Subject: Linear module for our dealer range

Hello,

We make automation units and sell them through dealers, who build them into packing and assembly machines. We need a linear module: a straight, servo-driven slide with a carriage for the dealer's tool. We expect to sell 500 a year. The first has a 700 mm stroke. Strokes up to 2 m should follow with the same carriage, drive and ends.

It works level. It carries 25 kg at 0.3 g, or up to 5 kg at 2,350 mm/s. The load sits centrally, with its centre of mass at most 50 mm above the tool face. Approached from one side, it must return within ±0.05 mm. Our dealers stock drives for 400 W, 200 V servo motors. If control is lost, the ends must catch a load at the working speed set for it.

Over everything, plugs included, keep within 1,200 mm long, 185 mm wide and 260 mm high. The tool face may lie 75 mm above the bed. One person has to lift the module, so 18 kg at most.

Our beds take twelve M6 screws from below, in two rows 86 mm apart at 180 mm pitch, and two 6 mm dowels 660 mm apart in one row. Tool plates are 140 mm long and 130 mm wide. They use eight M5 screws, 25 and 60 mm either side of the middle in rows 95 mm apart, and a 5 mm dowel at the middle of each row.

We need near-limit, home and far-limit signals at 24 V through one male five-pin M12 connector, A-coded. The machine builder provides the fence and cable chain.

The air is dry, with dust and loose chips, which the carriage must not sweep into its drive. Dealers must be able to grease the guides without dismantling anything.

We can pay about 1,900 euros each, without the drive cabinet.

Regards,
Product management

---

**1. What the two loads ask for**

I allow 4.7 kg for the carriage with its drive. With 25 kg at 0.3 g, the thrust is 29.7 kg × 2.94 m/s² = 87 N. In 700 mm that load can reach √(2.94 × 0.7) = 1.43 m/s, which becomes its speed limit. With 5 kg, 2.35 m/s needs 2.35² / 0.7 = 7.9 m/s², or 9.7 kg × 7.9 = 77 N. Friction and the rotor's own inertia come on top.

**2. A drive that does not care about length**

The 2 m versions decide this.

- A 20 mm ball screw with a 17.5 mm root and 2,250 mm between bearings may turn at 15.1 × 17.5 / 2,250² × 10⁷ = 520 rpm. At 40 mm lead that is only 0.35 m/s.
- A 25 mm steel-cord belt, at about 440 kN per unit strain, gives 2 × 440,000 / 2,250 = 390 N/mm at its softest place. Braking with 87 N stretches it 0.22 mm, which must settle before the load stands within 0.05 mm.
- A rack has the same stiffness at every stroke.

I choose a rack, with the motor riding on the carriage. The price is a moving motor and moving leads.

**3. The motor stands up behind the tool**

From shaft end to motor cap the drive measures 41 + 82 + 88 = 211 mm. Laid across, it breaks the 185 mm width. Upright, it tops out at 230 mm. Its axis lies 113 mm behind the table's middle, so the 60 mm housing starts at 83 mm and clears the tool plate, which ends at 70 mm.

**4. Pinion and reducer chosen together**

A module 1.5 pinion with 30 teeth has a 22.5 mm pitch radius. Through 3:1, 3,000 rpm gives 2,356 mm/s.

- Direct drive at that speed needs ten teeth, which would be undercut.
- A 5:1 reducer needs 50 teeth, 78 mm over the tips, but the channel is 72 mm wide between its ledges.

Rated thrust is 1.27 × 3 × 0.9 / 0.0225 = 152 N, and threefold overload gives 457 N. Peak pinion torque is 3.81 × 3 = 11.4 N m, against the gearbox's 18 N m.

The greatest tooth force in driving is 11.43 / 0.0225 / cos 20° = 541 N. It acts 49 mm below the first output bearing, and the bearings are 14 mm apart, so that bearing sees 541 × 63 / 14 = 2.4 kN at peak, about half the 5 kN static rating of a 6004.

The load reflected to the motor is 29.7 × 0.0225² / 9 = 16.7 kg cm², 27 times the rotor. That is why the motor is the high-inertia type, rated for 30 times.

**5. Backlash set by sliding the gearbox**

With a fixed bore, a 0.1 mm error in centre distance changes the play by 2 × 0.1 × tan 20° = 0.07 mm. Instead the gearbox slides 1 mm each way. Its pilot runs in an oblong hole and its screws in slots, and they draw up a threaded flange below the carriage's 5 mm web.

Two M4 push screws feed the pinion towards the rack. They lie at 62.5 mm, above the 54 mm wall, so a straight key reaches them. The carriage is narrowed there to make room for their locknuts.

**6. Rails on ledges, rack in the channel**

Rail seats at 25 mm, 24 mm of guide and an 18 mm carriage put the tool face at 67 mm. A flat plate would leave the rack open to chips from both sides. The channel's walls close it in at the sides.

The blocks stand 71 mm apart along each rail. The worst one carries (74 N × 0.1 m + 14 N × 0.1 m + 3.3 N m) / (2 × 0.071 m) + 73 N, about 160 N downward, and the teeth add up to 50 N sideways, against a rating of 7.8 kN. One rail lies against a shoulder. The other stands 0.5 mm clear of its own and is set parallel, so the two do not fight.

The target price decides the base. Milled from solid, it would start as 1,040 × 135 × 54 mm of aluminium, or 20 kg, for a part of about 5 kg. I extrude it and mill only the faces that locate something.

**7. Catching a runaway**

Counting 1.1 kg for the rotor, the 25 kg load brings ½ × 30.8 × 1.435² = 32 J, and 5 kg at top speed about 30 J. Two polyurethane bumpers 15 mm long, at an estimated 460 N/mm each, would take ½ × 920 × 8.8² = 35.6 J before their screw heads are reached, at about 8 kN. A motor still pushing with 457 N adds 4 J and uses up that margin.

The bumpers are therefore 25 mm long, which softens them to about 460 × 15 / 25 = 276 N/mm each. In 11.7 mm of their 18.8 mm they take ½ × 552 × 11.7² = 37.8 J, against 32 + 0.457 × 11.7 = 37.3 J with the motor pushing. The force is about 6.5 kN.

It acts 31 mm above the end block's seats and tips the block with 200 N m. The two inner M5 screws, 16 mm from the edge it tips about, hold this alone with 200 / (2 × 0.016) = 6.3 kN each, where class 8.8 bears 8.2 kN. The plate's two M4 and two M3 screws, good for 16 kN together, hold the push itself.

The limit sensors trip 5 mm before the bumpers. From 0.3 m/s, peak thrust stops the rated load in 0.3² / (2 × 457 / 30.8) = 3 mm. The other 2 mm give sensor and drive about 6.5 ms to react, to be checked with the dealers' drives. The sensors therefore guard jogging and homing, not full speed.

**8. Chips, grease and signals**

- Flat guards at both ends of the carriage follow the channel's section, 2.5 mm above its floor.
- Beside the narrowed carriage a 10.5 mm gap would stand open, and so would the 7.5 mm hole in its top for the second rail's key. A bent side cover shuts both. It ends 1 mm above the wall, as the carriage does elsewhere, and the rear guard closes its end.
- The front nipples are reached through notches. Tubes 102 mm long bring the rear blocks' nipples out through the rear guard.
- Three optical sensors sit on a slotted rail beside the base. The two long leads run in its lower channel, and all three end at a distributor with the M12 connector.

**Making, at 500 a year**

- Base and sensor rail: 6063-T6 extrusions, sawn and drilled. The base has 1 mm of stock on feet, seats and shoulders.
- Carriage, end blocks and gearbox flange: milled 6061-T6.
- Guards: laser-cut 5052 sheet, flat, so no bending tools.
- Side cover: the guards' sheet, with one bend.
- Bracket and flag: laser-cut, bent and zinc-plated steel.
- Pinion: hobbed and case-hardened 16MnCr5. Its washer is turned.
- Bought: motor, gearbox, rails and blocks, rack, bumpers, sensors, cordsets and distributor.

**Assembly and service**

1. Press in the rack's end pin, then screw down the rack and the master rail, and the second rail loosely. Run on the blocks.
2. On the bench, fit gearbox, flange, key, pinion, washer and end screw to the carriage.
3. Lower the carriage into mesh and screw it to the blocks. Run it along and tighten the second rail. Set the backlash to 0.03 mm at the tightest spot, tighten the gearbox through the adapter's corner holes and lock the push screws.
4. Fit grease tubes, motor, guards, side cover, end blocks and bumpers.
5. Slide the nuts into the base's far slot. Fit the sensor rail and its nuts, the distributor, the cordsets and the channel's cover, then brackets, sensors and flag.

In service, an angled key reaches the gearbox screws with the motor on. To reset the backlash, the side cover comes off first. To change a long sensor lead, the home and far-limit brackets come off first.

**Check against the brief**

- Stroke 700 mm: met, with 712 mm between bumpers.
- 25 kg at 0.3 g: met, 91 N with the rotor, which leaves 61 N of the rated 152 N for friction. The inertia ratio of 27 leaves little room.
- 5 kg at 2,350 mm/s: met, 2,356 mm/s, and 10.8 kg × 7.9 m/s² = 85 N plus friction against 152 N.
- 400 W, 200 V motor: met.
- Return within ±0.05 mm: to be tested. From opposite sides, mesh and gearbox add about 0.05 mm, and more where the mesh is looser.
- Runaway: to be tested. By the sums, the bumpers stop 32 J with the motor still pushing in 11.7 of their 18.8 mm. Their stiffness is an estimate, and the end blocks' screws are highly loaded, at 6.3 of 8.2 kN. A crash test must prove both before release. The speed limit must be set for each load. 25 kg at top speed would bring 85 J and press the bumpers almost to their screw heads, at about 10 kN, which is more than the end blocks' screws can hold. A 5 kg crash stops the rotor at about 535 m/s², which puts (457 + 1.1 × 535) × 0.0225 = 23.5 N m on the pinion, above the gearbox's 18 N m. Its maker must state what it bears in an emergency stop; if that is less, longer bumpers or a stronger gearbox must follow.
- Length: met, 1,060 mm over the end plates and 1,067 mm with the power plug at the far bumper, of 1,200 mm.
- Width 166 of 185 mm, height 230 of 260 mm, tool face 67 of 75 mm: met.
- Mass: about 16 of 18 kg by estimate, to be weighed.
- Bed, tool and M12 interfaces: met, with twelve M6 at 180 × 86 mm and dowels 660 mm apart; eight M5 at ±25 and ±60 mm in rows 95 mm apart, each with its dowel; and five male pins, A-coded.
- Strokes to 2 m: the layout allows them, and only the long pieces and leads change. The 25 kg load keeps its 1.43 m/s limit because of the bumpers. At about 9.7 kg more per metre, the 2 m module comes to some 28 kg, so you must say whether two people may lift it.
- Chips: not met. Fine ones pass under the guards. Before release, brushes must close the guards' gaps, and a run through chips must prove them and measure their drag. Still to be worked out is how the bristles fill gaps of 1 to 4.5 mm round rails and rack, and yet let a grease coupler through the front notches. The model lacks the brushes.
- Greasing without dismantling: met, as a 10 mm coupler passes the 11 mm front notches and the rear nipples stand outside their guard.
- Price: not costed; quotes must be set against the 1,900 euros before release. The extruded base, flat guards and standard bought drive serve it.

The rack runs nearly the channel's full length, though the pinion never reaches its near end. There is no holding brake, so the axis must stay level.

design.py (build123d, millimetres) builds the pieces and their assembly, and ends with product, the parts list, where each made piece names the folder of its shop programs. Its other words: bodies: what moves as one, the first standing still; joins: how the copies of a body hold; joints: a tree, each at 0 in the pose drawn; stops: copies that meet at the end of a range; couples: gears, screws, belts and cables; cables: drawn only; order: each copy with the way it comes from, and how far; show: about six seconds of the product at work; stands: false if it is held, hung or bolted down; mounted: what a wall, door or bench holds; carries: the load of its use; yearly: how many are made in a year; spec: the ratings, loads, sizes and flows of such a product; drives: what moves each axis; tools: tool points with their payload; unit: two parts of one bought reducer or screw. Part 1 of 2:

FILE: design.py
"""Rack-and-pinion linear module, 135 wide, 700 stroke, with a 400 W servo riding on its carriage."""

import math

from build123d import *


# Screws: d -> size
PITCH = {2.5: 0.45, 3: 0.5, 4: 0.7, 5: 0.8, 6: 1, 8: 1}  # M8 is the connectors' fine thread
CLEAR = {3: 3.4, 4: 4.5, 5: 5.5}
SINK = {3: 6, 4: 7.5, 5: 9.5}
CAP_HEAD = {2.5: (4.5, 2), 3: (5.5, 2.5), 4: (7, 3), 5: (8.5, 4)}  # ISO 4762: head, key
BUTTON_HEAD = {3: (5.7, 1.65, 2), 4: (7.6, 2.2, 2.5), 5: (9.5, 2.75, 3)}  # ISO 7380: head, height, key
HEXAGON = {3: 5.5, 4: 7}
LEAD_IN = 0.5

# Base
LENGTH, WIDTH = 1060, 135
END_PLATE = 10
BASE_LENGTH = LENGTH - 2 * END_PLATE
MIDDLE, SIDE = LENGTH / 2, WIDTH / 2
WALL_TOP, WALL, BEAD, BEAD_FOOT = 54, 3, 5, 47.5
FLOOR, LEDGE_Y, SEAT_Z, SHOULDER_Z = 7, 36, 25, 27.5
FOOT_CHAMFER, RELIEF_Y, RELIEF_Z = 1.5, 20, 1
LINES_Z, LINE_DEPTH = (27.5, 45), 0.5
SLOT_Z, SLOT_MOUTH, SLOT_LIP, SLOT_HEIGHT, SLOT_ROOM = 18.5, 3.6, 1.7, 5.7, 3.2  # takes ISO 4032 M3 nuts and keeps them from turning
VOID = [(49.5, 3.5, 2), (64, 3.5, 2), (64, 13, 1.5), (60, 13, 1.5), (60, 22, 2), (49.5, 22, 2)]
MOUNT_Y, MOUNT_PITCH, MOUNT_COUNT, MOUNT_THREAD = 43, 180, 6, 10  # M6 from below
BED_DOWEL, BED_DOWEL_X, BED_DOWEL_DEPTH = 6, 330, 8  # H7 for ISO 8734 pins

# Guides: low profile rail, size 15
RAIL_Y, RAIL_WIDTH, RAIL_HEIGHT, RAIL_LENGTH = 44.5, 15, 12.5, 978
RAIL_PITCH, RAIL_HOLES, RAIL_SINK, RAIL_THREAD = 60, 17, 5.3, 10.5
FLOAT = 0.5  # the second rail and its blocks stand this far off their shoulders
GUIDE_HEIGHT, BLOCK_GAP, BLOCK_WIDTH, BLOCK_LENGTH, BLOCK_CAP = 24, 4.5, 34, 40, 8.5
BLOCK_HOLES, BLOCK_THREAD, BLOCK_PITCH, BLOCK_PLAY, NIPPLE_Z, NIPPLE_THREAD = 26, 6, 71, 0.05, 18.5, 4
BLOCK_END = BLOCK_LENGTH / 2 + BLOCK_CAP
GREASE_TUBE, GREASE_BORE = 6, 2  # a tube brings each rear block's nipple out through the rear guard

# End blocks and bumpers
END_HEIGHT, END_DEPTH, BOSS_WIDTH, BOSS_FILLET, BOSS_CHAMFER, END_CORNER, END_CHAMFER = 65, 30, 100, 3, 1.5, 1.5, 0.8
FOOT_SCREW_Y, FOOT_SCREW_Z, FOOT_SCREW_SINK, FOOT_SCREW_THREAD = 44, 8, 4.5, 12
BEAD_SCREW_Y, BEAD_SCREW_Z, BEAD_SCREW_SINK, BEAD_SCREW_THREAD = 65, 50.5, 4, 7
BOSS_SCREW_XS, BOSS_SCREW_Y, BOSS_SCREW_SEAT, BOSS_SCREW_THREAD = (14, 26), 42, 37, 9.5
NOTCH_HEIGHT, NOTCH_DEPTH, NOTCH_CORNER = 6, 6.5, 2.2  # clears the whole side slot, so that its nuts go in with the end blocks on
END_LIFT = 0.5  # the end plates stand clear of the machine bed
BUMPER_D, BUMPER_LENGTH, BUMPER_Y, BUMPER_Z = 16, 25, 25, 56
BUMPER_FLOOR, BUMPER_SINK, BUMPER_THREAD = 4, 8, 12  # a button head on this floor leaves 18.8 to crush

# Carriage: its origin is the middle of the tool face
TABLE_X, TABLE_Z = 517, 67
FRONT, TABLE_END, REAR = -70, 80, 164
CARRIAGE_WIDTH, NARROW_Y, WING, BODY_Y, CARRIAGE_CORNER, STEP_CORNER, TOP_CHAMFER = 138, 52, 12, 61, 2, 7, 1
BODY = TABLE_Z - SEAT_Z - GUIDE_HEIGHT
RIB, RIB_Y = 2, RAIL_Y - BLOCK_WIDTH / 2  # the master blocks' shoulder
BLOCK_SINK = 7
TOOL_XS, TOOL_Y, TOOL_THREAD, TOOL_DOWEL, TOOL_DOWEL_DEPTH = (-60, -25, 25, 60), 47.5, 10, 5, 8
KEY_HOLE_X, KEY_HOLE = 108, 7.5  # lets a key down to the far rail's screws
FLAG_HOLES, FLAG_SCREW_Z, SIDE_THREAD = 10, 61, 5.6
DRIVE_X, DRIVE_Y = 113, 2
POCKET_DEPTH, POCKET_LENGTH, POCKET_WIDTH, POCKET_GAP, POCKET_CORNER = 7, 70, 64, 1.5, 3.5
ADJUST = 1  # the gearbox slides this far each way to set the backlash
RECESS_LENGTH, RECESS_WIDTH, RECESS_CORNER = 64, 66, 4.5
PUSH_PITCH, PUSH_Z, PUSH_LENGTH, PUSH_RELIEF, LOCKNUT = 40, 62.5, 25, 8, 2  # the push screws lie above the base's wall, open to a straight key until the side cover is on

# Guards
GUARD, GUARD_Y, GUARD_TOP, GUARD_FOOT, GUARD_SCREW_Z = 2, 60, 66, 9.5, 57
GUARD_LEG_Z, GUARD_RAIL_Z, GUARD_RAIL_Y, GUARD_INNER_Y, GUARD_RACK_Y, GUARD_RACK_Z = 31, 41.5, 53.5, 35, -16.5, 29
GREASE_PORT = 11  # a notch over each rail lets a 10 mm grease coupler onto the front nipples
TUBE_PORT = GREASE_TUBE + 1  # the rear guard's notches steady the grease tubes
GREASE_TUBE_LENGTH = REAR + GUARD - BLOCK_PITCH / 2 - BLOCK_END
FRONT_GUARD_YS = (-50, 0, 50)
REAR_GUARD_YS = (-50, 0, 44)
SIDE_COVER_Y, SIDE_COVER_BEND, SIDE_COVER_GAP, SIDE_COVER_SCREW_XS, SIDE_COVER_SCREW_Y = 36, 3, 0.5, (86, 150), 46  # of the guards' sheet

# Rack and pinion
MODULE, PRESSURE_ANGLE, PINION_TEETH, RACK_TEETH, BACKLASH = 1.5, 20, 30, 207, 0.03
PITCH_RADIUS, TOOTH_PITCH = MODULE * PINION_TEETH / 2, math.pi * MODULE
RACK_SIZE, RACK_SEAT_Z, RACK_PAD_Y = 17, 9, -24
RACK_LENGTH = RACK_TEETH * TOOTH_PITCH
RACK_BACK = MODULE - RACK_SIZE
RACK_Y = DRIVE_Y - PITCH_RADIUS
RACK_SHOULDER_Y = RACK_Y + RACK_BACK
RACK_HOLE_Y, RACK_HOLE_PITCH, RACK_HOLES, RACK_SINK = RACK_BACK + 6.5, 125, 8, 5
RACK_DOWEL, RACK_DOWEL_LENGTH, RACK_DOWEL_SEAT, DOWEL_PRESS = 5, 16, 8, 0.03  # the rack's end butts on this pin; across, the shoulder alone places it
PINION_Z, PINION_FACE, PINION_HUB, PINION_FILLET, PINION_CHAMFER, PINION_RECESS, PINION_RECESS_DEPTH = 8.5, 18, 30, 1.5, 1, 23, 10
WASHER_D, WASHER = 22, 3
KEY, KEY_LENGTH, KEY_IN_SHAFT, KEY_IN_HUB, KEY_FROM_END, KEYWAY_CORNER = 5, 25, 3, 2.3, 3, 0.5  # DIN 6885 A

# Gearbox, 60 frame: heights from its mounting face
FRAME, FRAME_CORNERS, PILOT, BOLT_CIRCLE, FIT = 60, 80, 50, 70, 0.02
BOLT_SQUARE = BOLT_CIRCLE / math.sqrt(2)
GEARBOX_Z, GEARBOX_FLANGE, ADAPTER_Z, GEARBOX_HEIGHT = TABLE_Z - POCKET_DEPTH, 10, 63, 82
CLAMP_X, CLAMP_Z, PORT_HEAD, PORT_HEAD_HEIGHT = -12, 70, 8, 1
CLAMP_PORT, PLUG_SHANK, PLUG_WALL, PLUG_GRIP = 6, 5, 1, 0.15  # the access plug's hollow shank is PLUG_GRIP a side over its hole
GEARBOX_PILOT, SHAFT_D, SHAFT_END, SHAFT_COLLAR, JOURNAL, SHAFT_THREAD = 8, 16, -41, -9, 20, 14
PINION_LENGTH = GEARBOX_Z + SHAFT_COLLAR - PINION_Z
FLANGE_SIZE, FLANGE, FLANGE_CORNER = 62, 10, 4  # the sliding flange under the carriage
STAGE_MODULE, SUN_TEETH, PLANET_TEETH, RING_TEETH, STAGE_BACKLASH = 0.6, 36, 18, 72, 0.02
RATIO = 1 + RING_TEETH / SUN_TEETH
PLANET_ORBIT, PLANET_ANGLES = STAGE_MODULE * (SUN_TEETH + PLANET_TEETH) / 2, (0, 120, 240)
RING_Z, RING_TOP, PLANET_Z, PLANET_FACE, PLANET_PIN, NEEDLE, END_PLAY = 26.5, 49, 32.5, 13, 4, 1, 0.1
CARRIER_D, CARRIER_DISC, CARRIER_CHEEK, CARRIER_EYE = 41, 5, 3, 25
OUTPUT_BEARING, OUTPUT_BEARING_ZS, OUTPUT_SEAL = (JOURNAL, 42, 12), (0.5, 14.5), (JOURNAL, 42, 7)  # 6004
INPUT_BEARING, INPUT_BEARING_Z = (JOURNAL, 37, 9), 50  # 6904
INPUT_SEAL, INPUT_SEAL_Z = (JOURNAL, 30, 3.5), 59.5
SEAL_LIP, SEAL_RIM = 0.6, 0.15  # DIN 3760: interference a side on shaft and bore
CIRCLIP, CIRCLIP_GROOVE = 1.2, 19  # DIN 471
COLLAR_D, COLLAR, CLAMP_SEAT, SLIT, ADAPTER_ROOM = 36, 10, 6, 1, 40
SUN_TOP = PLANET_Z + PLANET_FACE
SUN_PRESS, PIN_PRESS = 0.03, 0.01  # interference of the sun's stub in the hub, and of the planets' pins in the carrier
TIE_CIRCLE, TIE_SEAT, TIE_LENGTH = 52, 68, 50

# Servo motor, 60 frame: heights from its mounting face
MOTOR_Z, MOTOR_FLANGE, MOTOR_CORNER, CAP_Z, CAP_STEP, MOTOR_LENGTH = GEARBOX_Z + GEARBOX_HEIGHT, 6.5, 3, 70.5, 83.5, 88
MOTOR_ROUND, FLUTE, CROWN_D, CAP_BLEND, CAP_SCREWS = 72, 10.5, 48, 1, (51, 28)
MOTOR_PILOT, MOTOR_SHAFT, MOTOR_SHAFT_LENGTH = 3, 14, 30
STATOR_D, STATOR_BORE, STATOR_Z, STACK, SLOTS, STATOR_TOOTH, YOKE = 56, 38, 21, 31, 12, 5, 3
ROTOR_D, ROTOR_RING, MAGNET, POLES, COIL, COIL_END = 37, 6, 2.5, 10, 2.5, 4  # the high-inertia rotor, with a steel ring at each end
FRONT_BEARING, FRONT_BEARING_Z, MOTOR_SEAL = (15, 35, 11), 2.5, (15, 26, 4)  # 6202
REAR_BEARING, REAR_BEARING_Z = (10, 26, 8), 59  # 6000
DISC_D, DISC_Z, DISC_BORE, BOARD_D, BOARD_Z, POST_CIRCLE, HEADER_X = 34, 73, 8, 46, 77, 41, 22
OUTLET, OUTLET_WIDE, OUTLET_NARROW = 7, (33, 44, 66), (16, 27, 77)  # depth; width, from, to
BUSBAR_X, BUSBAR_Z = 33, STATOR_Z + STACK + COIL_END
POWER_LEAD, POWER_Z, POWER_PLUG_X, ENCODER_LEAD, ENCODER_PLUG_X = 6, 33.5, 91, 5, 70
PLUG_LENGTH, PLUG_PITCH = 24, 4.2

# Sensor rail and sensors on the far side
TRACK_DEPTH, TRACK_FOOT, TRACK_HEIGHT = 8.5, 13.6, 18
TRACK_BACK, TRACK_LIP, TRACK_MOUTH, TRACK_NUT_Z, TRACK_LEAD_ROOM = 1.8, 1.5, 3.4, 27, 6.4
TRACK_SCREW_PITCH, TRACK_SCREWS = 330, 4
COVER_LENGTH, COVER, COVER_LAP, COVER_BARB = 560, 0.6, 0.9, 0.4  # the strip that shuts the lead channel
TRACK_FACE, NUT = SIDE + TRACK_DEPTH, 2.4
BRACKET, BRACKET_BEND, BRACKET_FROM, BRACKET_TO, BRACKET_REACH, SHELF_Z, BRACKET_HOLES = 3, 2, -4, 22, 21, 17, (7, 16)
SENSOR_Y, SENSOR_WIDTH, SENSOR_FORK, SENSOR_HEIGHT, SENSOR_SLOT = 12.5, 13.6, 7, 15.5, 5
SENSOR_FOOT, SENSOR_TAIL, SENSOR_HOLE_X, SENSOR_HOLES, SENSOR_LEAD = 4, 18.5, 9, 7, 2.5
HEADER_DEPTH, HEADER_WIDTH, HEADER_HEIGHT, HEADER_KEY, HEADER_PITCH, HEADER_PIN = 5, 10.6, 2.6, 1, 2.54, 0.8  # the sensor's keyed header
GRIP_LENGTH, GRIP_WIDTH, GRIP_HEIGHT = 9, 12, 3.6  # of the plug in it
FLAG, FLAG_BEND, FLAG_LENGTH, FLAG_TOP, FLAG_STEP_Z, FLAG_TIP = 2, 3, 36, 66, 50, 26.5
FLAG_REACH = TRACK_FACE + SENSOR_Y - CARRIAGE_WIDTH / 2
PAST_STROKE, HOME_OFFSET = 1, 60  # each limit trips this far past the working stroke; home lies inside the near limit
JUNCTION_X, JUNCTION_LENGTH, JUNCTION_WIDTH, JUNCTION_HEIGHT, JUNCTION_CORNER = 1034, 44, 38, 18, 3
JUNCTION_LUG, JUNCTION_HOLES, PORT_PITCH = 4, (-14, -30), 13
JUNCTION_Z = TRACK_NUT_Z - PORT_PITCH / 2
PORT_THREAD, PORT_DEPTH, PORT_CORE, PORT_PIN_CIRCLE, CONTACT = 8, 7, 5.4, 3.4, 1  # M8 sockets to IEC 61076-2-104
LEAD_PLUG_D, LEAD_PLUG_CUP, LEAD_PLUG_REACH, LEAD_PLUG_RING, LEAD_PLUG_LENGTH = 10, 6.5, 6.5, 13, 32
SOCKET_THREAD, SOCKET_LENGTH, SOCKET_BORE, SOCKET_DEPTH, SOCKET_PIN_CIRCLE = 12, 14, 8.4, 9, 5  # M12 with pins, to IEC 61076-2-101
SOCKET_TAIL, SOCKET_FLATS, SOCKET_FLANGE = 6, 13, 2  # its hexagon flange lies in the potting

STROKE = 700
TO_NEAR = END_DEPTH + BUMPER_LENGTH - (TABLE_X + FRONT - GUARD)
TO_FAR = LENGTH - END_DEPTH - BUMPER_LENGTH - (TABLE_X + REAR + GUARD)
SPARE = (TO_FAR - TO_NEAR - STROKE) / 2
OVERRUN = SPARE - PAST_STROKE
NEAR_LIMIT_X = TABLE_X + TO_NEAR - FLAG_LENGTH / 2 + OVERRUN
SENSOR_XS = (NEAR_LIMIT_X, NEAR_LIMIT_X + HOME_OFFSET, TABLE_X + TO_FAR + FLAG_LENGTH / 2 - OVERRUN)
AXIS_X = TABLE_X + DRIVE_X
PINION_TURN = -math.degrees((AXIS_X - MIDDLE) % TOOTH_PITCH / PITCH_RADIUS)  # brings the teeth into mesh

UP = (Align.CENTER, Align.CENTER, Align.MIN)
DOWN = (Align.CENTER, Align.CENTER, Align.MAX)


def row(count, pitch):
    return [(k - (count - 1) / 2) * pitch for k in range(count)]


def box_corners(x0, y0, x1, y1, radius=0):
    return [(x0, y0, radius), (x1, y0, radius), (x1, y1, radius), (x0, y1, radius)]


RAIL_SCREWS = [(x, y) for y in (-RAIL_Y, RAIL_Y) for x in row(RAIL_HOLES, RAIL_PITCH)]
RACK_SCREW_XS = row(RACK_HOLES, RACK_HOLE_PITCH)
RACK_DOWEL_AT = (-(RACK_LENGTH + RACK_DOWEL) / 2, RACK_Y + RACK_HOLE_Y)
RACK_SCREWS = [(x, RACK_Y + RACK_HOLE_Y) for x in RACK_SCREW_XS]
BOSS_SCREWS = [(x, y) for x in BOSS_SCREW_XS for y in (-BOSS_SCREW_Y, BOSS_SCREW_Y)]
BASE_BOSS_SCREWS = [(end * (MIDDLE - x), y) for end in (-1, 1) for x, y in BOSS_SCREWS]
MOUNTS = [(x, y) for y in (-MOUNT_Y, MOUNT_Y) for x in row(MOUNT_COUNT, MOUNT_PITCH)]
BED_DOWELS = [(x, -MOUNT_Y) for x in (-BED_DOWEL_X, BED_DOWEL_X)]
BLOCKS = [(x, y) for y in (-RAIL_Y, RAIL_Y) for x in row(2, BLOCK_PITCH)]
BLOCK_PATTERN = [(x, y) for x in row(2, BLOCK_HOLES) for y in row(2, BLOCK_HOLES)]
BLOCK_SCREWS = [(x + u, y + v) for x, y in BLOCKS for u, v in BLOCK_PATTERN]
TOOL_HOLES = [(x, y) for y in (-TOOL_Y, TOOL_Y) for x in TOOL_XS]
TOOL_DOWELS = [(0, -TOOL_Y), (0, TOOL_Y)]
BOLTS = [(x, y) for x in row(2, BOLT_SQUARE) for y in row(2, BOLT_SQUARE)]
PUSH_XS = [DRIVE_X + x for x in row(2, PUSH_PITCH)]
TRACK_SCREW_XS = row(TRACK_SCREWS, TRACK_SCREW_PITCH)
SENSOR_SCREWS = [(SENSOR_HOLE_X, SENSOR_Y + y) for y in row(2, SENSOR_HOLES)]
PORT_YS = row(3, PORT_PITCH)

CARRIAGE_OUTLINE = [
    (FRONT, -CARRIAGE_WIDTH / 2, CARRIAGE_CORNER), (REAR, -CARRIAGE_WIDTH / 2, CARRIAGE_CORNER), (REAR, NARROW_Y, CARRIAGE_CORNER),
    (TABLE_END, NARROW_Y, STEP_CORNER), (TABLE_END, CARRIAGE_WIDTH / 2, CARRIAGE_CORNER), (FRONT, CARRIAGE_WIDTH / 2, CARRIAGE_CORNER)]
POCKET_X = DRIVE_X - FRAME / 2 - POCKET_GAP
POCKET = box_corners(POCKET_X, DRIVE_Y - POCKET_WIDTH / 2, POCKET_X + POCKET_LENGTH, DRIVE_Y + POCKET_WIDTH / 2, POCKET_CORNER)
RECESS = box_corners(DRIVE_X - RECESS_LENGTH / 2, DRIVE_Y - RECESS_WIDTH / 2, DRIVE_X + RECESS_LENGTH / 2, DRIVE_Y + RECESS_WIDTH / 2, RECESS_CORNER)
PUSH_WALL = NARROW_Y - DRIVE_Y - POCKET_WIDTH / 2
PILOT_SLOT = PILOT + 0.1
END_OUTLINE = box_corners(-SIDE, END_LIFT, SIDE, END_HEIGHT, END_CORNER)
FLANGE_OUTLINE = box_corners(-FLANGE_SIZE / 2, -FLANGE_SIZE / 2, FLANGE_SIZE / 2, FLANGE_SIZE / 2, FLANGE_CORNER)
KEYWAY = box_corners(0, -KEY / 2, SHAFT_D / 2 + KEY_IN_HUB, KEY / 2, KEYWAY_CORNER)


def outline(corners, plane=Plane.XY):
    """A sketch through corners (u, v, radius)."""
    with BuildSketch(plane) as sketch:
        with BuildLine():
            Polyline(*[c[:2] for c in corners], close=True)
        make_face()
        for radius in {c[2] for c in corners} - {0}:
            spots = [c[:2] for c in corners if c[2] == radius]
            fillet([v for v in sketch.vertices() if any(math.dist((v.X, v.Y), s) < 1e-4 for s in spots)], radius)
    return sketch.sketch


def turned(points):
    """The half section (radius, z) of a round piece."""
    return outline([(r, z, 0) for r, z in points], Plane.XZ)


def drill_depth(d, thread):
    return thread + 2 * PITCH[d]


def tapped(d, thread):
    """Blind tapped holes at the current locations."""
    Cylinder(d / 2, thread, align=DOWN, mode=Mode.SUBTRACT)
    Cylinder((d - PITCH[d]) / 2, drill_depth(d, thread), align=DOWN, mode=Mode.SUBTRACT)


def dowel_hole(d, depth):
    """Blind reamed holes with a lead-in at the current locations."""
    Cylinder(d / 2, depth, align=DOWN, mode=Mode.SUBTRACT)
    Cylinder(d / 2 - 0.1, depth + 1, align=DOWN, mode=Mode.SUBTRACT)
    Cone(d / 2, d / 2 + LEAD_IN, LEAD_IN, align=DOWN, mode=Mode.SUBTRACT)


def teeth(module, count, backlash, addendum=1.0, dedendum=1.25):
    """An involute wheel with a tooth on +X."""
    pitch, angle = module * count / 2, math.radians(PRESSURE_ANGLE)
    base, tip, root = pitch * math.cos(angle), pitch + addendum * module, pitch - dedendum * module

    def flank(radius, tooth, side):
        roll = math.acos(min(base / radius, 1))
        half = (math.pi * module / 2 - backlash) / (2 * pitch) + math.tan(angle) - angle - math.tan(roll) + roll
        turn = 2 * math.pi * tooth / count + side * half
        return radius * math.cos(turn), radius * math.sin(turn)

    radii = [max(base, root) + (tip - max(base, root)) * (k / 5) ** 1.5 for k in range(6)]
    edges = []
    for k in range(count):
        edges += [Edge.make_spline([Vector(flank(r, k, side)) for r in radii]) for side in (-1, 1)]
        edges += [Edge.make_three_point_arc(flank(tip, k, -1), flank(tip, k, 0), flank(tip, k, 1)),
                  Edge.make_three_point_arc(flank(root, k, 1), flank(root, k + 0.5, 0), flank(root, k + 1, -1))]
        if root < base:
            edges += [Edge.make_line(flank(root, k, side), flank(base, k, side)) for side in (-1, 1)]
    return Face(Wire(edges))


# Made pieces


def base_corners(stock=0):
    """The extruded section (y, z, radius); stock lies on the faces that are milled."""
    lip, back = SIDE - SLOT_LIP, SIDE - SLOT_LIP - SLOT_ROOM
    slot = [(SIDE, SLOT_MOUTH / 2, 0.4), (lip, SLOT_MOUTH / 2, 0.4), (lip, SLOT_HEIGHT / 2, 0.4), (back, SLOT_HEIGHT / 2, 0.4)]
    side = [(RELIEF_Y, RELIEF_Z, 1), (RELIEF_Y + RELIEF_Z + stock, -stock, 0), (SIDE - FOOT_CHAMFER - stock, -stock, 0), (SIDE, FOOT_CHAMFER, 1),
            *[(y, SLOT_Z - z, r) for y, z, r in slot], *[(y, SLOT_Z + z, r) for y, z, r in slot[::-1]],
            *[c for z in LINES_Z for c in ((SIDE, z - 0.8, 0), (SIDE - LINE_DEPTH, z, 0.4), (SIDE, z + 0.8, 0))],
            (SIDE, WALL_TOP - 2.5, 1), (SIDE - 1, WALL_TOP, 1), (SIDE - BEAD, WALL_TOP, 1), (SIDE - BEAD, BEAD_FOOT, 1),
            (SIDE - WALL, BEAD_FOOT - BEAD + WALL, 2), (SIDE - WALL, SHOULDER_Z, 2)]
    master, second = RAIL_Y + RAIL_WIDTH / 2 - stock, RAIL_Y + RAIL_WIDTH / 2 + FLOAT - stock
    channel = [(second, SHOULDER_Z, 0), (second, SEAT_Z + stock, 0), (LEDGE_Y, SEAT_Z + stock, 0), (LEDGE_Y, FLOOR, 1.5),
               (RACK_PAD_Y, FLOOR, 1), (RACK_PAD_Y, RACK_SEAT_Z + stock, 0), (RACK_SHOULDER_Y + stock, RACK_SEAT_Z + stock, 0),
               (RACK_SHOULDER_Y + stock, SEAT_Z + stock, 0), (-master, SEAT_Z + stock, 0), (-master, SHOULDER_Z, 0)]
    return side + channel + [(-y, z, r) for y, z, r in side[::-1]]


def make_base():
    with BuildPart() as base:
        extrude(outline(base_corners(), Plane.YZ), BASE_LENGTH / 2, both=True)
        for side in (-1, 1):
            extrude(outline([(side * y, z, r) for y, z, r in VOID], Plane.YZ), BASE_LENGTH / 2, both=True, mode=Mode.SUBTRACT)
        with Locations((0, 0, SEAT_Z)):
            with Locations(*RAIL_SCREWS):
                tapped(4, RAIL_THREAD)
            with Locations(*BASE_BOSS_SCREWS):
                tapped(5, BOSS_SCREW_THREAD)
        with Locations((0, 0, RACK_SEAT_Z)):
            with Locations(RACK_DOWEL_AT):
                CounterSinkHole((RACK_DOWEL - DOWEL_PRESS) / 2, RACK_DOWEL / 2 + LEAD_IN, RACK_SEAT_Z, 90)
            with Locations(*RACK_SCREWS):
                Hole(5 / 2, RACK_SEAT_Z)
        with Locations(*[Location((x, y, 0), (180, 0, 0)) for x, y in MOUNTS]):
            tapped(6, MOUNT_THREAD)
        with Locations(*[Location((x, y, 0), (180, 0, 0)) for x, y in BED_DOWELS]):
            dowel_hole(BED_DOWEL, BED_DOWEL_DEPTH)
        for end in (-1, 1):
            with Locations(*[Location((end * BASE_LENGTH / 2, y, FOOT_SCREW_Z), (0, end * 90, 0)) for y in (-FOOT_SCREW_Y, FOOT_SCREW_Y)]):
                tapped(4, FOOT_SCREW_THREAD)
            with Locations(*[Location((end * BASE_LENGTH / 2, y, BEAD_SCREW_Z), (0, end * 90, 0)) for y in (-BEAD_SCREW_Y, BEAD_SCREW_Y)]):
                tapped(3, BEAD_SCREW_THREAD)
    return base.part


def make_end_block():
    with BuildPart() as block:
        extrude(outline(END_OUTLINE, Plane.YZ), END_PLATE)
        extrude(outline(box_corners(-BOSS_WIDTH / 2, SEAT_Z, BOSS_WIDTH / 2, END_HEIGHT), Plane.YZ), END_DEPTH)
        chamfer(block.faces().sort_by(Axis.X)[0].edges(), END_CHAMFER)
        fillet([e for e in block.edges().filter_by(Axis.Z) if abs(e.center().X - END_PLATE) < 0.01 and abs(abs(e.center().Y) - BOSS_WIDTH / 2) < 0.01], BOSS_FILLET)
        chamfer(block.faces().sort_by(Axis.X)[-1].edges().sort_by(Axis.Z)[-1], BOSS_CHAMFER)
        with BuildSketch(Plane.YZ):  # the side slots run on through the plate
            with Locations((-SIDE, SLOT_Z), (SIDE, SLOT_Z)):
                RectangleRounded(2 * NOTCH_DEPTH, NOTCH_HEIGHT, NOTCH_CORNER)
        extrude(amount=END_PLATE, mode=Mode.SUBTRACT)
        with BuildSketch(Plane.YZ):  # the upper screws' seats open to the sides
            with Locations((-SIDE, BEAD_SCREW_Z), (SIDE, BEAD_SCREW_Z)):
                SlotCenterToCenter(2 * (SIDE - BEAD_SCREW_Y), SINK[3])
        extrude(amount=BEAD_SCREW_SINK, mode=Mode.SUBTRACT)
        for side in (-1, 1):
            with Locations(Location((0, side * BEAD_SCREW_Y, BEAD_SCREW_Z), (0, -90, 0))):
                Hole(CLEAR[3] / 2, END_PLATE)
            with Locations(Location((0, side * FOOT_SCREW_Y, FOOT_SCREW_Z), (0, -90, 0))):
                CounterBoreHole(CLEAR[4] / 2, SINK[4] / 2, FOOT_SCREW_SINK, END_PLATE)
            with Locations(Location((END_DEPTH, side * BUMPER_Y, BUMPER_Z), (0, 90, 0))):
                Hole(4 / 2, BUMPER_THREAD)
                Hole((4 - PITCH[4]) / 2, END_DEPTH)
        with Locations(*[(x, y, END_HEIGHT) for x, y in BOSS_SCREWS]):
            CounterBoreHole(CLEAR[5] / 2, SINK[5] / 2, END_HEIGHT - BOSS_SCREW_SEAT, END_HEIGHT - SEAT_Z)
    return block.part


def make_carriage():
    with BuildPart() as carriage:
        extrude(outline(CARRIAGE_OUTLINE), BODY + RIB, dir=(0, 0, -1))
        chamfer(carriage.faces().sort_by(Axis.Z)[-1].edges(), TOP_CHAMFER)
        for side, shoulder in ((-1, RIB_Y), (1, RIB_Y - FLOAT)):  # block seats, and rebates over the walls
            steps = [(shoulder, -BODY - RIB), (shoulder, -BODY), (BODY_Y, -BODY), (BODY_Y, -WING), (CARRIAGE_WIDTH, -WING), (CARRIAGE_WIDTH, -BODY - RIB)]
            extrude(outline([(side * y, z, 0) for y, z in steps], Plane.YZ), REAR, both=True, mode=Mode.SUBTRACT)
        extrude(outline(POCKET), POCKET_DEPTH, dir=(0, 0, -1), mode=Mode.SUBTRACT)
        chamfer(carriage.faces().sort_by(Axis.Z)[-1].inner_wires()[0].edges(), LEAD_IN)
        extrude(outline(RECESS, Plane.XY.offset(-WING)), BODY, dir=(0, 0, -1), mode=Mode.SUBTRACT)
        with BuildSketch():
            with Locations((DRIVE_X, DRIVE_Y)):
                SlotCenterToCenter(2 * ADJUST, PILOT_SLOT, rotation=90)
        extrude(amount=-BODY, mode=Mode.SUBTRACT)
        chamfer(carriage.faces().filter_by(Plane.XY).filter_by_position(Axis.Z, -POCKET_DEPTH - 0.01, -POCKET_DEPTH + 0.01)[0].inner_wires()[0].edges(), LEAD_IN)
        with BuildSketch():
            with Locations(*[(DRIVE_X + x, DRIVE_Y + y) for x, y in BOLTS]):
                SlotCenterToCenter(2 * ADJUST, CLEAR[5], rotation=90)
        extrude(amount=-BODY, mode=Mode.SUBTRACT)
        with Locations(*BLOCK_SCREWS):
            CounterBoreHole(CLEAR[4] / 2, SINK[4] / 2, BLOCK_SINK)
        with Locations((KEY_HOLE_X, RAIL_Y)):
            Hole(KEY_HOLE / 2)
        with Locations(*[(x, SIDE_COVER_SCREW_Y) for x in SIDE_COVER_SCREW_XS]):
            tapped(3, SIDE_THREAD)
        with Locations(*TOOL_HOLES):
            tapped(5, TOOL_THREAD)
        with Locations(*TOOL_DOWELS):  # H7 for ISO 8734 pins
            dowel_hole(TOOL_DOWEL, TOOL_DOWEL_DEPTH)
        for x, ys, turn in ((FRONT, FRONT_GUARD_YS, -90), (REAR, REAR_GUARD_YS, 90)):
            with Locations(*[Location((x, y, GUARD_SCREW_Z - TABLE_Z), (0, turn, 0)) for y in ys]):
                tapped(4, SIDE_THREAD)
        for side in (-1, 1):  # the flag goes on either side
            with Locations(*[Location((x, side * CARRIAGE_WIDTH / 2, FLAG_SCREW_Z - TABLE_Z), (-side * 90, 0, 0)) for x in row(2, FLAG_HOLES)]):
                tapped(3, SIDE_THREAD)
        with Locations(*[Location((x, NARROW_Y, PUSH_Z - TABLE_Z), (-90, 0, 0)) for x in PUSH_XS]):
            CounterBoreHole(4 / 2, CLEAR[4] / 2, PUSH_RELIEF, PUSH_WALL)
    return carriage.part


def guard_corners(front):
    """A guard's outline (y, z, radius): it reaches down between the ledges, and is notched for rails, greasing and rack."""
    half = (GREASE_PORT if front else TUBE_PORT) / 2
    top = SEAT_Z + NIPPLE_Z + half
    port = [(RAIL_Y - half, GUARD_RAIL_Z), (RAIL_Y - half, top), (RAIL_Y + half, top), (RAIL_Y + half, GUARD_RAIL_Z)]
    leg = [*port, (GUARD_RAIL_Y, GUARD_RAIL_Z), (GUARD_RAIL_Y, GUARD_LEG_Z), (GUARD_Y, GUARD_LEG_Z), (GUARD_Y, GUARD_TOP)]
    wide, underside = CARRIAGE_WIDTH / 2 - GUARD, TABLE_Z - WING  # the rear guard also closes the side cover's end
    far = leg if front else [*leg[:-1], (GUARD_Y, underside), (wide, underside), (wide, GUARD_TOP)]
    apron = [(-GUARD_INNER_Y, GUARD_RAIL_Z), (-GUARD_INNER_Y, GUARD_RACK_Z), (GUARD_RACK_Y, GUARD_RACK_Z), (GUARD_RACK_Y, GUARD_FOOT),
             (GUARD_INNER_Y, GUARD_FOOT), (GUARD_INNER_Y, GUARD_RAIL_Z)]
    return [(y, z, half - 0.5 if z == top else 1) for y, z in [(-y, z) for y, z in leg[::-1]] + apron + far]


def guard(corners, screw_ys):
    with BuildPart() as plate:
        extrude(outline(corners), GUARD, dir=(0, 0, 1))
        with Locations(*[(y, GUARD_SCREW_Z) for y in screw_ys]):
            Hole(CLEAR[4] / 2)
    return plate.part


def make_front_guard():
    return guard(guard_corners(True), FRONT_GUARD_YS)


def make_rear_guard():
    return guard(guard_corners(False), REAR_GUARD_YS)


def make_side_cover():
    """Shuts the carriage's narrowed side and the key's hole; it shares the carriage's origin."""
    side, start, end = CARRIAGE_WIDTH / 2, TABLE_END + SIDE_COVER_GAP, REAR - SIDE_COVER_GAP
    with BuildPart() as cover:
        extrude(outline([(SIDE_COVER_Y, 0, 0), (side - GUARD, 0, SIDE_COVER_BEND), (side - GUARD, -WING, 0), (side, -WING, 0),
                         (side, GUARD, GUARD + SIDE_COVER_BEND), (SIDE_COVER_Y, GUARD, 0)], Plane.YZ.offset(start)), end - start, dir=(1, 0, 0))
        fillet([*cover.edges().filter_by(Axis.Y).group_by(Axis.Z)[0], *cover.edges().filter_by(Axis.Z).group_by(Axis.Y)[0]], GUARD)
        with Locations(*[(x, SIDE_COVER_SCREW_Y, GUARD) for x in SIDE_COVER_SCREW_XS]):
            Hole(CLEAR[3] / 2, GUARD)
    return cover.part


def make_pinion():
    tip, hub, bore, recess = PITCH_RADIUS + MODULE, PINION_HUB / 2, SHAFT_D / 2, PINION_RECESS / 2
    with BuildPart() as pinion:
        revolve(outline([
            (recess + LEAD_IN, 0, 0), (tip - PINION_CHAMFER, 0, 0), (tip + LEAD_IN, PINION_CHAMFER + LEAD_IN, 0),
            (tip + LEAD_IN, PINION_FACE - PINION_CHAMFER - LEAD_IN, 0), (tip - PINION_CHAMFER, PINION_FACE, 0), (hub, PINION_FACE, PINION_FILLET),
            (hub, PINION_LENGTH - LEAD_IN, 0), (hub - LEAD_IN, PINION_LENGTH, 0), (bore + LEAD_IN, PINION_LENGTH, 0), (bore, PINION_LENGTH - LEAD_IN, 0),
            (bore, PINION_RECESS_DEPTH, 0), (recess, PINION_RECESS_DEPTH, 0.4), (recess, LEAD_IN, 0)], Plane.XZ), Axis.Z)
        extrude(teeth(MODULE, PINION_TEETH, BACKLASH), PINION_LENGTH, dir=(0, 0, 1), mode=Mode.INTERSECT)
        extrude(outline(KEYWAY), PINION_LENGTH, mode=Mode.SUBTRACT)
    return pinion.part


def make_pinion_washer():
    with BuildPart() as washer:
        Cylinder(WASHER_D / 2, WASHER, align=UP)
        chamfer(washer.edges().filter_by(GeomType.CIRCLE), LEAD_IN)
        Hole(CLEAR[5] / 2)
    return washer.part


def make_gearbox_flange():
    """Lies under the carriage on the gearbox's pilot; the gearbox's screws draw it up, and it slides with the gearbox."""
    with BuildPart() as flange:
        extrude(outline(FLANGE_OUTLINE), FLANGE, dir=(0, 0, -1))
        Hole(PILOT / 2)
        chamfer(flange.faces().sort_by(Axis.Z)[-1].edges(), LEAD_IN)
        with Locations(*BOLTS):
            Hole(5 / 2)
    return flange.part


def sensor_rail_corners():
    """The extruded section (y, z, radius): a channel for the leads below, a nut slot above."""
    lip, channels = TRACK_DEPTH - TRACK_LIP, []
    for z, room in ((SLOT_Z, TRACK_LEAD_ROOM), (TRACK_NUT_Z, SLOT_HEIGHT)):
        half = [(TRACK_DEPTH, TRACK_MOUTH / 2), (lip, TRACK_MOUTH / 2), (lip, room / 2), (TRACK_BACK, room / 2)]
        channels += [(y, z - h) for y, h in half] + [(y, z + h) for y, h in half[::-1]]
    top = TRACK_FOOT + TRACK_HEIGHT
    return [(y, z, 0.4) for y, z in [(0, TRACK_FOOT), (TRACK_DEPTH, TRACK_FOOT), *channels, (TRACK_DEPTH, top), (0, top)]]


def make_sensor_rail():
    with BuildPart() as rail:
        extrude(outline(sensor_rail_corners(), Plane.YZ), LENGTH / 2, both=True)
        with Locations(*[Location((x, TRACK_DEPTH, SLOT_Z), (-90, 0, 0)) for x in TRACK_SCREW_XS]):
            CounterBoreHole(CLEAR[3] / 2, SINK[3] / 2, TRACK_DEPTH - TRACK_BACK - 1, TRACK_DEPTH)
    return rail.part


def make_sensor_bracket():
    top = TRACK_FOOT + TRACK_HEIGHT
    with BuildPart() as bracket:
        extrude(outline([(0, top, 0), (0, SHELF_Z - BRACKET, BRACKET + BRACKET_BEND), (BRACKET_REACH, SHELF_Z - BRACKET, 0), (BRACKET_REACH, SHELF_Z, 0),
                         (BRACKET, SHELF_Z, BRACKET_BEND), (BRACKET, top, 0)], Plane.YZ.offset(BRACKET_FROM)), BRACKET_TO - BRACKET_FROM, dir=(1, 0, 0))
        fillet([*bracket.edges().filter_by(Axis.Y).group_by(Axis.Z)[-1], *bracket.edges().filter_by(Axis.Z).group_by(Axis.Y)[-1]], BRACKET)
        with Locations(*[Location((x, BRACKET, TRACK_NUT_Z), (-90, 0, 0)) for x in BRACKET_HOLES]):
            Hole(CLEAR[3] / 2, BRACKET)
        with Locations(*[(x, y, SHELF_Z) for x, y in SENSOR_SCREWS]):
            Hole(3 / 2, BRACKET)
    return bracket.part


def make_flag():
    inner, outer = FLAG_REACH - FLAG / 2, FLAG_REACH + FLAG / 2
    with BuildPart() as flag:
        extrude(outline([(0, FLAG_TOP, 0), (0, FLAG_STEP_Z, FLAG + FLAG_BEND), (inner, FLAG_STEP_Z, FLAG_BEND), (inner, FLAG_TIP, 0), (outer, FLAG_TIP, 0),
                         (outer, FLAG_STEP_Z + FLAG, FLAG + FLAG_BEND), (FLAG, FLAG_STEP_Z + FLAG, FLAG_BEND), (FLAG, FLAG_TOP, 0)], Plane.YZ), FLAG_LENGTH / 2, both=True)
        across = flag.edges().filter_by(Axis.Y).group_by(Axis.Z)
        fillet([*across[0], *across[-1]], FLAG)
        with Locations(*[Location((x, FLAG, FLAG_SCREW_Z), (-90, 0, 0)) for x in row(2, FLAG_HOLES)]):
            Hole(CLEAR[3] / 2, FLAG)
    return flag.part


# Standard parts


def screw(d, length, head, key):
    """A socket screw; head is its half section from the bearing face up."""
    tip, top = 0.6 * PITCH[d], head[-1][1]
    with BuildPart() as part:
        revolve(turned([(0, -length), (d / 2 - tip, -length), (d / 2, tip - length), (d / 2, 0), *head, (0, top)]), Axis.Z)
        with BuildSketch(Plane.XY.offset(top)):
            RegularPolygon(key / 2, 6, major_radius=False)
        extrude(amount=-0.55 * top, mode=Mode.SUBTRACT)
    return part.part


def make_cap_screw(d, length):
    head, key = CAP_HEAD[d]
    return screw(d, length, [(head / 2, 0), (head / 2, 0.9 * d), (head / 2 - 0.1 * d, d)], key)


def make_button_screw(d, length):
    head, height, key = BUTTON_HEAD[d]
    return screw(d, length, [(head / 2 * r, height * z) for r, z in ((1, 0), (1, 0.15), (0.88, 0.45), (0.68, 0.78), (0.44, 1))], key)


def make_nut(d, height):
    with BuildPart() as nut:
        with BuildSketch():
            RegularPolygon(HEXAGON[d] / 2, 6, major_radius=False)
            Circle(d / 2, mode=Mode.SUBTRACT)
        extrude(amount=height)
    return nut.part


def make_push_screw():
    with BuildPart() as grub:
        Cylinder(4 / 2, PUSH_LENGTH, align=DOWN)
        chamfer(grub.faces().sort_by(Axis.Z)[0].edges(), LEAD_IN)
        with BuildSketch():
            RegularPolygon(2 / 2, 6, major_radius=False)
        extrude(amount=-2.5, mode=Mode.SUBTRACT)
    return grub.part


def make_pin(d, length):
    with BuildPart() as pin:
        Cylinder(d / 2, length, align=UP)
        chamfer(pin.edges().filter_by(GeomType.CIRCLE), d / 10)
    return pin.part


def make_key():
    with BuildPart() as key:
        with BuildSketch():
            SlotOverall(KEY_LENGTH, KEY)
        extrude(amount=KEY)
        chamfer(key.faces().sort_by(Axis.Z)[0].edges() + key.faces().sort_by(Axis.Z)[-1].edges(), 0.3)
    return key.part


def make_rack():
    """Its origin lies on the pitch line, under the middle tooth; it ends in mid-gap."""
    slope, half = math.tan(math.radians(PRESSURE_ANGLE)), TOOTH_PITCH / 4 - BACKLASH / 2
    tip, root = MODULE, -1.25 * MODULE
    flanks = [(x + side * (half - y * slope), y) for x in row(RACK_TEETH, TOOTH_PITCH) for side, y in ((-1, root), (-1, tip), (1, tip), (1, root))]
    end = RACK_LENGTH / 2
    with BuildPart() as rack:
        with BuildSketch():
            Polygon((-end, RACK_BACK), (end, RACK_BACK), (end, root), *flanks[::-1], (-end, root), align=None)
        extrude(amount=RACK_SIZE)
        chamfer(rack.faces().sort_by(Axis.Y)[0].edges().sort_by(Axis.Z)[0], LEAD_IN)
        with Locations(*[(x, RACK_HOLE_Y, RACK_SIZE) for x in RACK_SCREW_XS]):
            CounterBoreHole(CLEAR[5] / 2, SINK[5] / 2, RACK_SINK)
    return rack.part


def make_bumper():
    with BuildPart() as bumper:
        Cylinder(BUMPER_D / 2, BUMPER_LENGTH, align=UP)
        fillet(bumper.faces().sort_by(Axis.Z)[-1].edges(), 1)
        with Locations((0, 0, BUMPER_LENGTH)):
            CounterBoreHole(CLEAR[4] / 2, BUMPER_SINK / 2, BUMPER_LENGTH - BUMPER_FLOOR)
    return bumper.part


def make_inner_ring(bore, outside, width):
    with BuildPart() as ring:
        Cylinder(bore / 2 + 0.16 * (outside - bore), width, align=UP)
        Hole(bore / 2)
    return ring.part


def make_outer_ring(bore, outside, width):
    # balls, cage and shields are drawn in one with this ring
    inner, land, edge = bore / 2 + 0.16 * (outside - bore) + 0.03, outside / 2 - 0.14 * (outside - bore), 0.3
    side = [(inner, 0.6), (land, 0.6), (land, 0), (outside / 2 - edge, 0), (outside / 2, edge)]
    with BuildPart() as ring:
        revolve(turned(side + [(r, width - z) for r, z in side[::-1]]), Axis.Z)
    return ring.part


def make_seal(shaft, outside, width):
    """A lip seal, open toward +Z, in its free size."""
    lip, rim = shaft / 2 - SEAL_LIP, outside / 2 + SEAL_RIM
    shape = [(0.9, 0), (1, 0.1), (1, 1), (0.78, 1), (0.78, 0.3), (0.32, 0.3), (0.32, 0.9), (0.15, 0.9), (0, 0.7), (0.14, 0.3), (0.14, 0)]
    with BuildPart() as seal:
        revolve(turned([(lip + r * (rim - lip), z * width) for r, z in shape]), Axis.Z)
    return seal.part


# Guides


def rail_section(play=0):
    wide, top = RAIL_WIDTH / 2 + play, RAIL_HEIGHT + play
    half = [(wide - 0.4, 0), (wide, 0.4), (wide, 4.5), (wide - 2, 6), (wide - 2, 7.5), (wide, 9.5), (wide, top - 1), (wide - 1, top)]
    return outline([(y, z, 0) for y, z in half + [(-y, z) for y, z in half[::-1]]], Plane.YZ)


def make_rail():
    with BuildPart() as rail:
        extrude(rail_section(), RAIL_LENGTH / 2, both=True)
        with Locations(*[(x, 0, RAIL_HEIGHT) for x in row(RAIL_HOLES, RAIL_PITCH)]):
            CounterBoreHole(CLEAR[4] / 2, SINK[4] / 2, RAIL_SINK)
    return rail.part


def make_ball_block():
    # its preloaded balls are drawn as a sliding fit on the rail
    with BuildPart() as block:
        with Locations((0, 0, BLOCK_GAP)):
            Box(BLOCK_LENGTH, BLOCK_WIDTH, GUIDE_HEIGHT - BLOCK_GAP, align=UP)
        chamfer(block.edges().filter_by(Axis.X), LEAD_IN)
        extrude(rail_section(BLOCK_PLAY), BLOCK_LENGTH, both=True, mode=Mode.SUBTRACT)
        with Locations(*[(x, y, GUIDE_HEIGHT) for x, y in BLOCK_PATTERN]):
            Hole(4 / 2, BLOCK_THREAD)
    return block.part


def make_block_caps():
    """The two ball returns with their wipers; one takes the nipple, or its tube."""
    with BuildPart() as caps:
        extrude(outline(box_corners(0.3 - BLOCK_WIDTH / 2, BLOCK_GAP, BLOCK_WIDTH / 2 - 0.3, GUIDE_HEIGHT - 0.5, 1), Plane.YZ.offset(BLOCK_LENGTH / 2)), BLOCK_CAP)
        extrude(rail_section(BLOCK_PLAY), BLOCK_END, both=True, mode=Mode.SUBTRACT)
        mirror(about=Plane.YZ)
        with Locations(Location((BLOCK_END, 0, NIPPLE_Z), (0, 90, 0))):
            Hole(4 / 2, NIPPLE_THREAD + 2)
    return caps.part


def make_grease_nipple():
    with BuildPart() as nipple:
        revolve(turned([(0.6, -NIPPLE_THREAD), (2, -NIPPLE_THREAD), (2, 0), (1.6, 2), (1.6, 2.8), (2.2, 3.6), (2.2, 4.4), (1.2, 5.5), (0.6, 5.5)]), Axis.Z)
        with BuildSketch():
            RegularPolygon(3, 6, major_radius=False)
            Circle(0.6, mode=Mode.SUBTRACT)
        extrude(amount=2)
    return nipple.part


def make_grease_tube():
    with BuildPart() as tube:
        Cylinder(GREASE_TUBE / 2, GREASE_TUBE_LENGTH, align=UP)
        Cylinder(4 / 2, NIPPLE_THREAD, align=DOWN)
        chamfer(tube.faces().sort_by(Axis.Z)[0].edges(), LEAD_IN)
        with Locations((0, 0, GREASE_TUBE_LENGTH)):
            CounterBoreHole(GREASE_BORE / 2, 4 / 2, NIPPLE_THREAD + 2)
    return tube.part


# Planetary gearbox


def frame_square(z):
    with BuildSketch(Plane.XY.offset(z)) as square:
        Rectangle(FRAME, FRAME)
        Circle(FRAME_CORNERS / 2, mode=Mode.INTERSECT)
    return square.sketch


def make_output_housing():
    seat, lower, upper = OUTPUT_BEARING[1] / 2, OUTPUT_BEARING_ZS[0] + OUTPUT_BEARING[2], OUTPUT_BEARING_ZS[1]
    pilot = (PILOT - FIT) / 2
    with BuildPart() as housing:
        extrude(frame_square(0), GEARBOX_FLANGE)
        Hole(PILOT / 2 - 1)
        revolve(turned([(seat, -GEARBOX_PILOT), (pilot - LEAD_IN, -GEARBOX_PILOT), (pilot, LEAD_IN - GEARBOX_PILOT), (pilot, GEARBOX_FLANGE),
                        (FRAME / 2 - FIT, GEARBOX_FLANGE), (FRAME / 2 - FIT, RING_Z), (seat, RING_Z), (seat, upper), (seat - 2.5, upper), (seat - 2.5, lower), (seat, lower)]), Axis.Z)
        with Locations(*BOLTS):
            Hole(CLEAR[5] / 2)
        with Locations((0, 0, RING_Z)), PolarLocations(TIE_CIRCLE / 2, 4):
            Hole(3 / 2, RING_Z - TIE_SEAT + TIE_LENGTH + 1)
    return housing.part


def make_ring_gear():
    with BuildPart() as ring:
        Cylinder(FRAME / 2, RING_TOP - RING_Z, align=UP)
        gaps = teeth(STAGE_MODULE, RING_TEETH, -STAGE_BACKLASH, 1.25, 0.8).rotate(Axis.Z, 180 / RING_TEETH)
        extrude(gaps, RING_TOP - RING_Z, dir=(0, 0, 1), mode=Mode.SUBTRACT)
        with PolarLocations(TIE_CIRCLE / 2, 4):
            Hole(CLEAR[3] / 2)
    return ring.part


def make_input_housing():
    seat, top = INPUT_BEARING[1] / 2, INPUT_BEARING_Z + INPUT_BEARING[2]
    with BuildPart() as housing:
        revolve(turned([(seat, RING_TOP), (FRAME / 2 - FIT, RING_TOP), (FRAME / 2 - FIT, ADAPTER_Z), (INPUT_SEAL[1] / 2, ADAPTER_Z), (INPUT_SEAL[1] / 2, top), (seat, top)]), Axis.Z)
        with Locations((0, 0, ADAPTER_Z)), PolarLocations(TIE_CIRCLE / 2, 4):
            Hole(CLEAR[3] / 2, ADAPTER_Z)
    return housing.part


def make_motor_adapter():
    """Its corner holes are tapped right through, and pass a key to the gearbox's own screws."""
    with BuildPart() as adapter:
        extrude(frame_square(ADAPTER_Z), GEARBOX_HEIGHT - ADAPTER_Z)
        with Locations((0, 0, GEARBOX_HEIGHT)):
            CounterBoreHole(ADAPTER_ROOM / 2, PILOT / 2, MOTOR_PILOT + 1, GEARBOX_HEIGHT)
            chamfer(adapter.faces().sort_by(Axis.Z)[-1].inner_wires()[0].edges(), LEAD_IN)
            with Locations(*BOLTS):
                Hole(5 / 2, GEARBOX_HEIGHT)
            with PolarLocations(TIE_CIRCLE / 2, 4):
                CounterBoreHole(CLEAR[3] / 2, SINK[3] / 2, GEARBOX_HEIGHT - TIE_SEAT, GEARBOX_HEIGHT)
        with Locations(Location((CLAMP_X, -FRAME / 2, CLAMP_Z), (90, 0, 0))):
            Hole(CLAMP_PORT / 2, FRAME / 2)
    return adapter.part


def make_access_plug():
    """Its head stops it on the adapter's face, and gives a fingernail hold."""
    with BuildPart() as plug:
        Cylinder(CLAMP_PORT / 2 + PLUG_GRIP, PLUG_SHANK, align=DOWN)
        chamfer(plug.faces().sort_by(Axis.Z)[0].edges(), LEAD_IN)
        Cylinder(CLAMP_PORT / 2 - PLUG_WALL, PLUG_SHANK, align=DOWN, mode=Mode.SUBTRACT)
        Cylinder(PORT_HEAD / 2, PORT_HEAD_HEIGHT, align=UP)
        fillet(plug.edges().filter_by(GeomType.CIRCLE).group_by(SortBy.RADIUS)[-1], 0.4)
    return plug.part


def make_planet_carrier():
    """Carrier and output shaft in one."""
    shaft, journal, clip, disc = (SHAFT_D - FIT) / 2, JOURNAL / 2, OUTPUT_BEARING_ZS[0], PLANET_Z - CARRIER_DISC
    with BuildPart() as carrier:
        revolve(turned([(0, SHAFT_END), (shaft - LEAD_IN, SHAFT_END), (shaft, SHAFT_END + LEAD_IN), (shaft, SHAFT_COLLAR), (journal, SHAFT_COLLAR),
                        (journal, clip - CIRCLIP), (CIRCLIP_GROOVE / 2, clip - CIRCLIP), (CIRCLIP_GROOVE / 2, clip), (journal, clip), (journal, RING_Z),
                        (journal + 3, RING_Z), (journal + 3, disc), (CARRIER_D / 2, disc), (CARRIER_D / 2, PLANET_Z), (0, PLANET_Z)]), Axis.Z)
        with BuildSketch(Plane.XY.offset(PLANET_Z)):  # posts between the planets
            Circle(CARRIER_D / 2)
            Circle(CARRIER_EYE / 2, mode=Mode.SUBTRACT)
            with PolarLocations(PLANET_ORBIT, len(PLANET_ANGLES)):
                Circle(STAGE_MODULE * PLANET_TEETH / 2 + 2, mode=Mode.SUBTRACT)
        extrude(amount=PLANET_FACE)
        with BuildSketch(Plane.XY.offset(PLANET_Z + PLANET_FACE)):
            Circle(CARRIER_D / 2)
            Circle(CARRIER_EYE / 2, mode=Mode.SUBTRACT)
        extrude(amount=CARRIER_CHEEK)
        with Locations((0, 0, PLANET_Z)), PolarLocations(PLANET_ORBIT, len(PLANET_ANGLES)):
            Hole((PLANET_PIN - PIN_PRESS) / 2, PLANET_FACE + CARRIER_CHEEK)
        with BuildSketch(Plane.YZ.offset(SHAFT_D / 2 - KEY_IN_SHAFT)):
            with Locations((0, SHAFT_END + KEY_FROM_END + KEY_LENGTH / 2)):
                SlotOverall(KEY_LENGTH, KEY, rotation=90)
        extrude(amount=KEY, mode=Mode.SUBTRACT)
        with Locations((0, 0, SHAFT_END)):
            Hole(5 / 2, SHAFT_THREAD)
    return carrier.part


def make_circlip():
    with BuildPart() as clip:
        with BuildSketch():
            with Locations((0, 0.5)):
                Circle(CIRCLIP_GROOVE / 2 + 2.3)
            Circle(CIRCLIP_GROOVE / 2, mode=Mode.SUBTRACT)
            Rectangle(3.6, CIRCLIP_GROOVE, align=(Align.CENTER, Align.MAX), mode=Mode.SUBTRACT)
        extrude(amount=-CIRCLIP)
    return clip.part


def make_planet():
    with BuildPart() as planet:
        extrude(teeth(STAGE_MODULE, PLANET_TEETH, STAGE_BACKLASH), PLANET_FACE - 2 * END_PLAY, dir=(0, 0, 1))
        Hole(PLANET_PIN / 2 + NEEDLE + FIT)
    return planet.part

def make_needle_set():
    length = PLANET_FACE - 2 * END_PLAY
    with BuildPart() as needles:
        for z in (0, length - NEEDLE):  # the cage's rims
            with BuildSketch(Plane.XY.offset(z)):
                Circle(PLANET_PIN / 2 + NEEDLE)
                Circle(PLANET_PIN / 2, mode=Mode.SUBTRACT)
            extrude(amount=NEEDLE)
        with PolarLocations((PLANET_PIN + NEEDLE) / 2, 12):
            Cylinder((NEEDLE - FIT) / 2, length, align=UP)
    return needles.part


def make_sun_gear():
    """Its stub is pressed into the input hub, below the motor's shaft."""
    with BuildPart() as sun:
        extrude(teeth(STAGE_MODULE, SUN_TEETH, STAGE_BACKLASH), PLANET_FACE - 1, dir=(0, 0, -1))
        Cylinder((MOTOR_SHAFT + SUN_PRESS) / 2, GEARBOX_HEIGHT - MOTOR_SHAFT_LENGTH - SUN_TOP - 0.5, align=UP)
    return sun.part


def make_input_hub():
    """Runs in the input bearing; its slit head is drawn shut on the motor's shaft."""
    bore, low, high = MOTOR_SHAFT / 2, CLAMP_Z - COLLAR / 2, CLAMP_Z + COLLAR / 2
    with BuildPart() as hub:
        revolve(turned([(bore, SUN_TOP), (JOURNAL / 2, SUN_TOP), (JOURNAL / 2, low), (COLLAR_D / 2, low), (COLLAR_D / 2, high),
                        (bore + LEAD_IN, high), (bore, high - LEAD_IN)]), Axis.Z)
        with Locations((0, 0, low - SLIT)):
            Box(COLLAR_D, SLIT, COLLAR + SLIT, align=(Align.MAX, Align.CENTER, Align.MIN), mode=Mode.SUBTRACT)
            Box(COLLAR_D, COLLAR_D, SLIT, align=(Align.MAX, Align.CENTER, Align.MIN), mode=Mode.SUBTRACT)
        with Locations(Location((CLAMP_X, -COLLAR_D / 2, CLAMP_Z), (90, 0, 0))):
            CounterBoreHole(CLEAR[4] / 2, SINK[4] / 2, COLLAR_D / 2 - CLAMP_SEAT, COLLAR_D / 2)
            Hole(4 / 2, COLLAR_D)
    return hub.part


# Servo motor


def fluted(z):
    with BuildSketch(Plane.XY.offset(z)) as section:
        Rectangle(FRAME, FRAME)
        Circle(MOTOR_ROUND / 2, mode=Mode.INTERSECT)
        with Locations(*BOLTS):
            Circle(FLUTE / 2, mode=Mode.SUBTRACT)
    return section.sketch


def make_motor_shield():
    pilot, seat, top = (PILOT - FIT) / 2, FRONT_BEARING[1] / 2, FRONT_BEARING_Z + FRONT_BEARING[2]
    with BuildPart() as shield:
        with BuildSketch():
            RectangleRounded(FRAME, FRAME, MOTOR_CORNER)
            Circle(seat + 1, mode=Mode.SUBTRACT)
            with Locations(*BOLTS):
                Circle(CLEAR[5] / 2, mode=Mode.SUBTRACT)
        extrude(amount=MOTOR_FLANGE)
        revolve(turned([(MOTOR_SEAL[1] / 2, -MOTOR_PILOT), (pilot - LEAD_IN, -MOTOR_PILOT), (pilot, LEAD_IN - MOTOR_PILOT), (pilot, MOTOR_FLANGE),
                        (STATOR_D / 2, MOTOR_FLANGE), (STATOR_D / 2, MOTOR_FLANGE + 3), (seat + 3, MOTOR_FLANGE + 3), (seat + 3, top), (seat, top),
                        (seat, FRONT_BEARING_Z), (MOTOR_SEAL[1] / 2, FRONT_BEARING_Z)]), Axis.Z)
    return shield.part


def make_motor_frame():
    bulkhead = REAR_BEARING_Z + REAR_BEARING[2]
    with BuildPart() as frame:
        extrude(fluted(MOTOR_FLANGE), CAP_Z - MOTOR_FLANGE)
        revolve(turned([(0, 0), (STATOR_D / 2, 0), (STATOR_D / 2, REAR_BEARING_Z), (REAR_BEARING[1] / 2, REAR_BEARING_Z), (REAR_BEARING[1] / 2, bulkhead),
                        (CROWN_D / 2, bulkhead), (CROWN_D / 2, CAP_Z), (0, CAP_Z)]), Axis.Z, mode=Mode.SUBTRACT)
        with Locations((0, 0, bulkhead)), PolarLocations(POST_CIRCLE / 2, 3, 60):
            Cylinder(2, BOARD_Z - bulkhead, align=UP)
        with Locations((FRAME / 2, 0, BUSBAR_Z)):
            Box(8, 10, 4, mode=Mode.SUBTRACT)
        with Locations(Location((FRAME / 2, 0, CAP_Z), (0, 90, 0))):
            Hole(ENCODER_LEAD / 2 + 0.2, 8)
        with Locations((0, 0, CAP_Z)), GridLocations(*CAP_SCREWS, 2, 2):
            Hole(2.5 / 2, 8)
    return frame.part
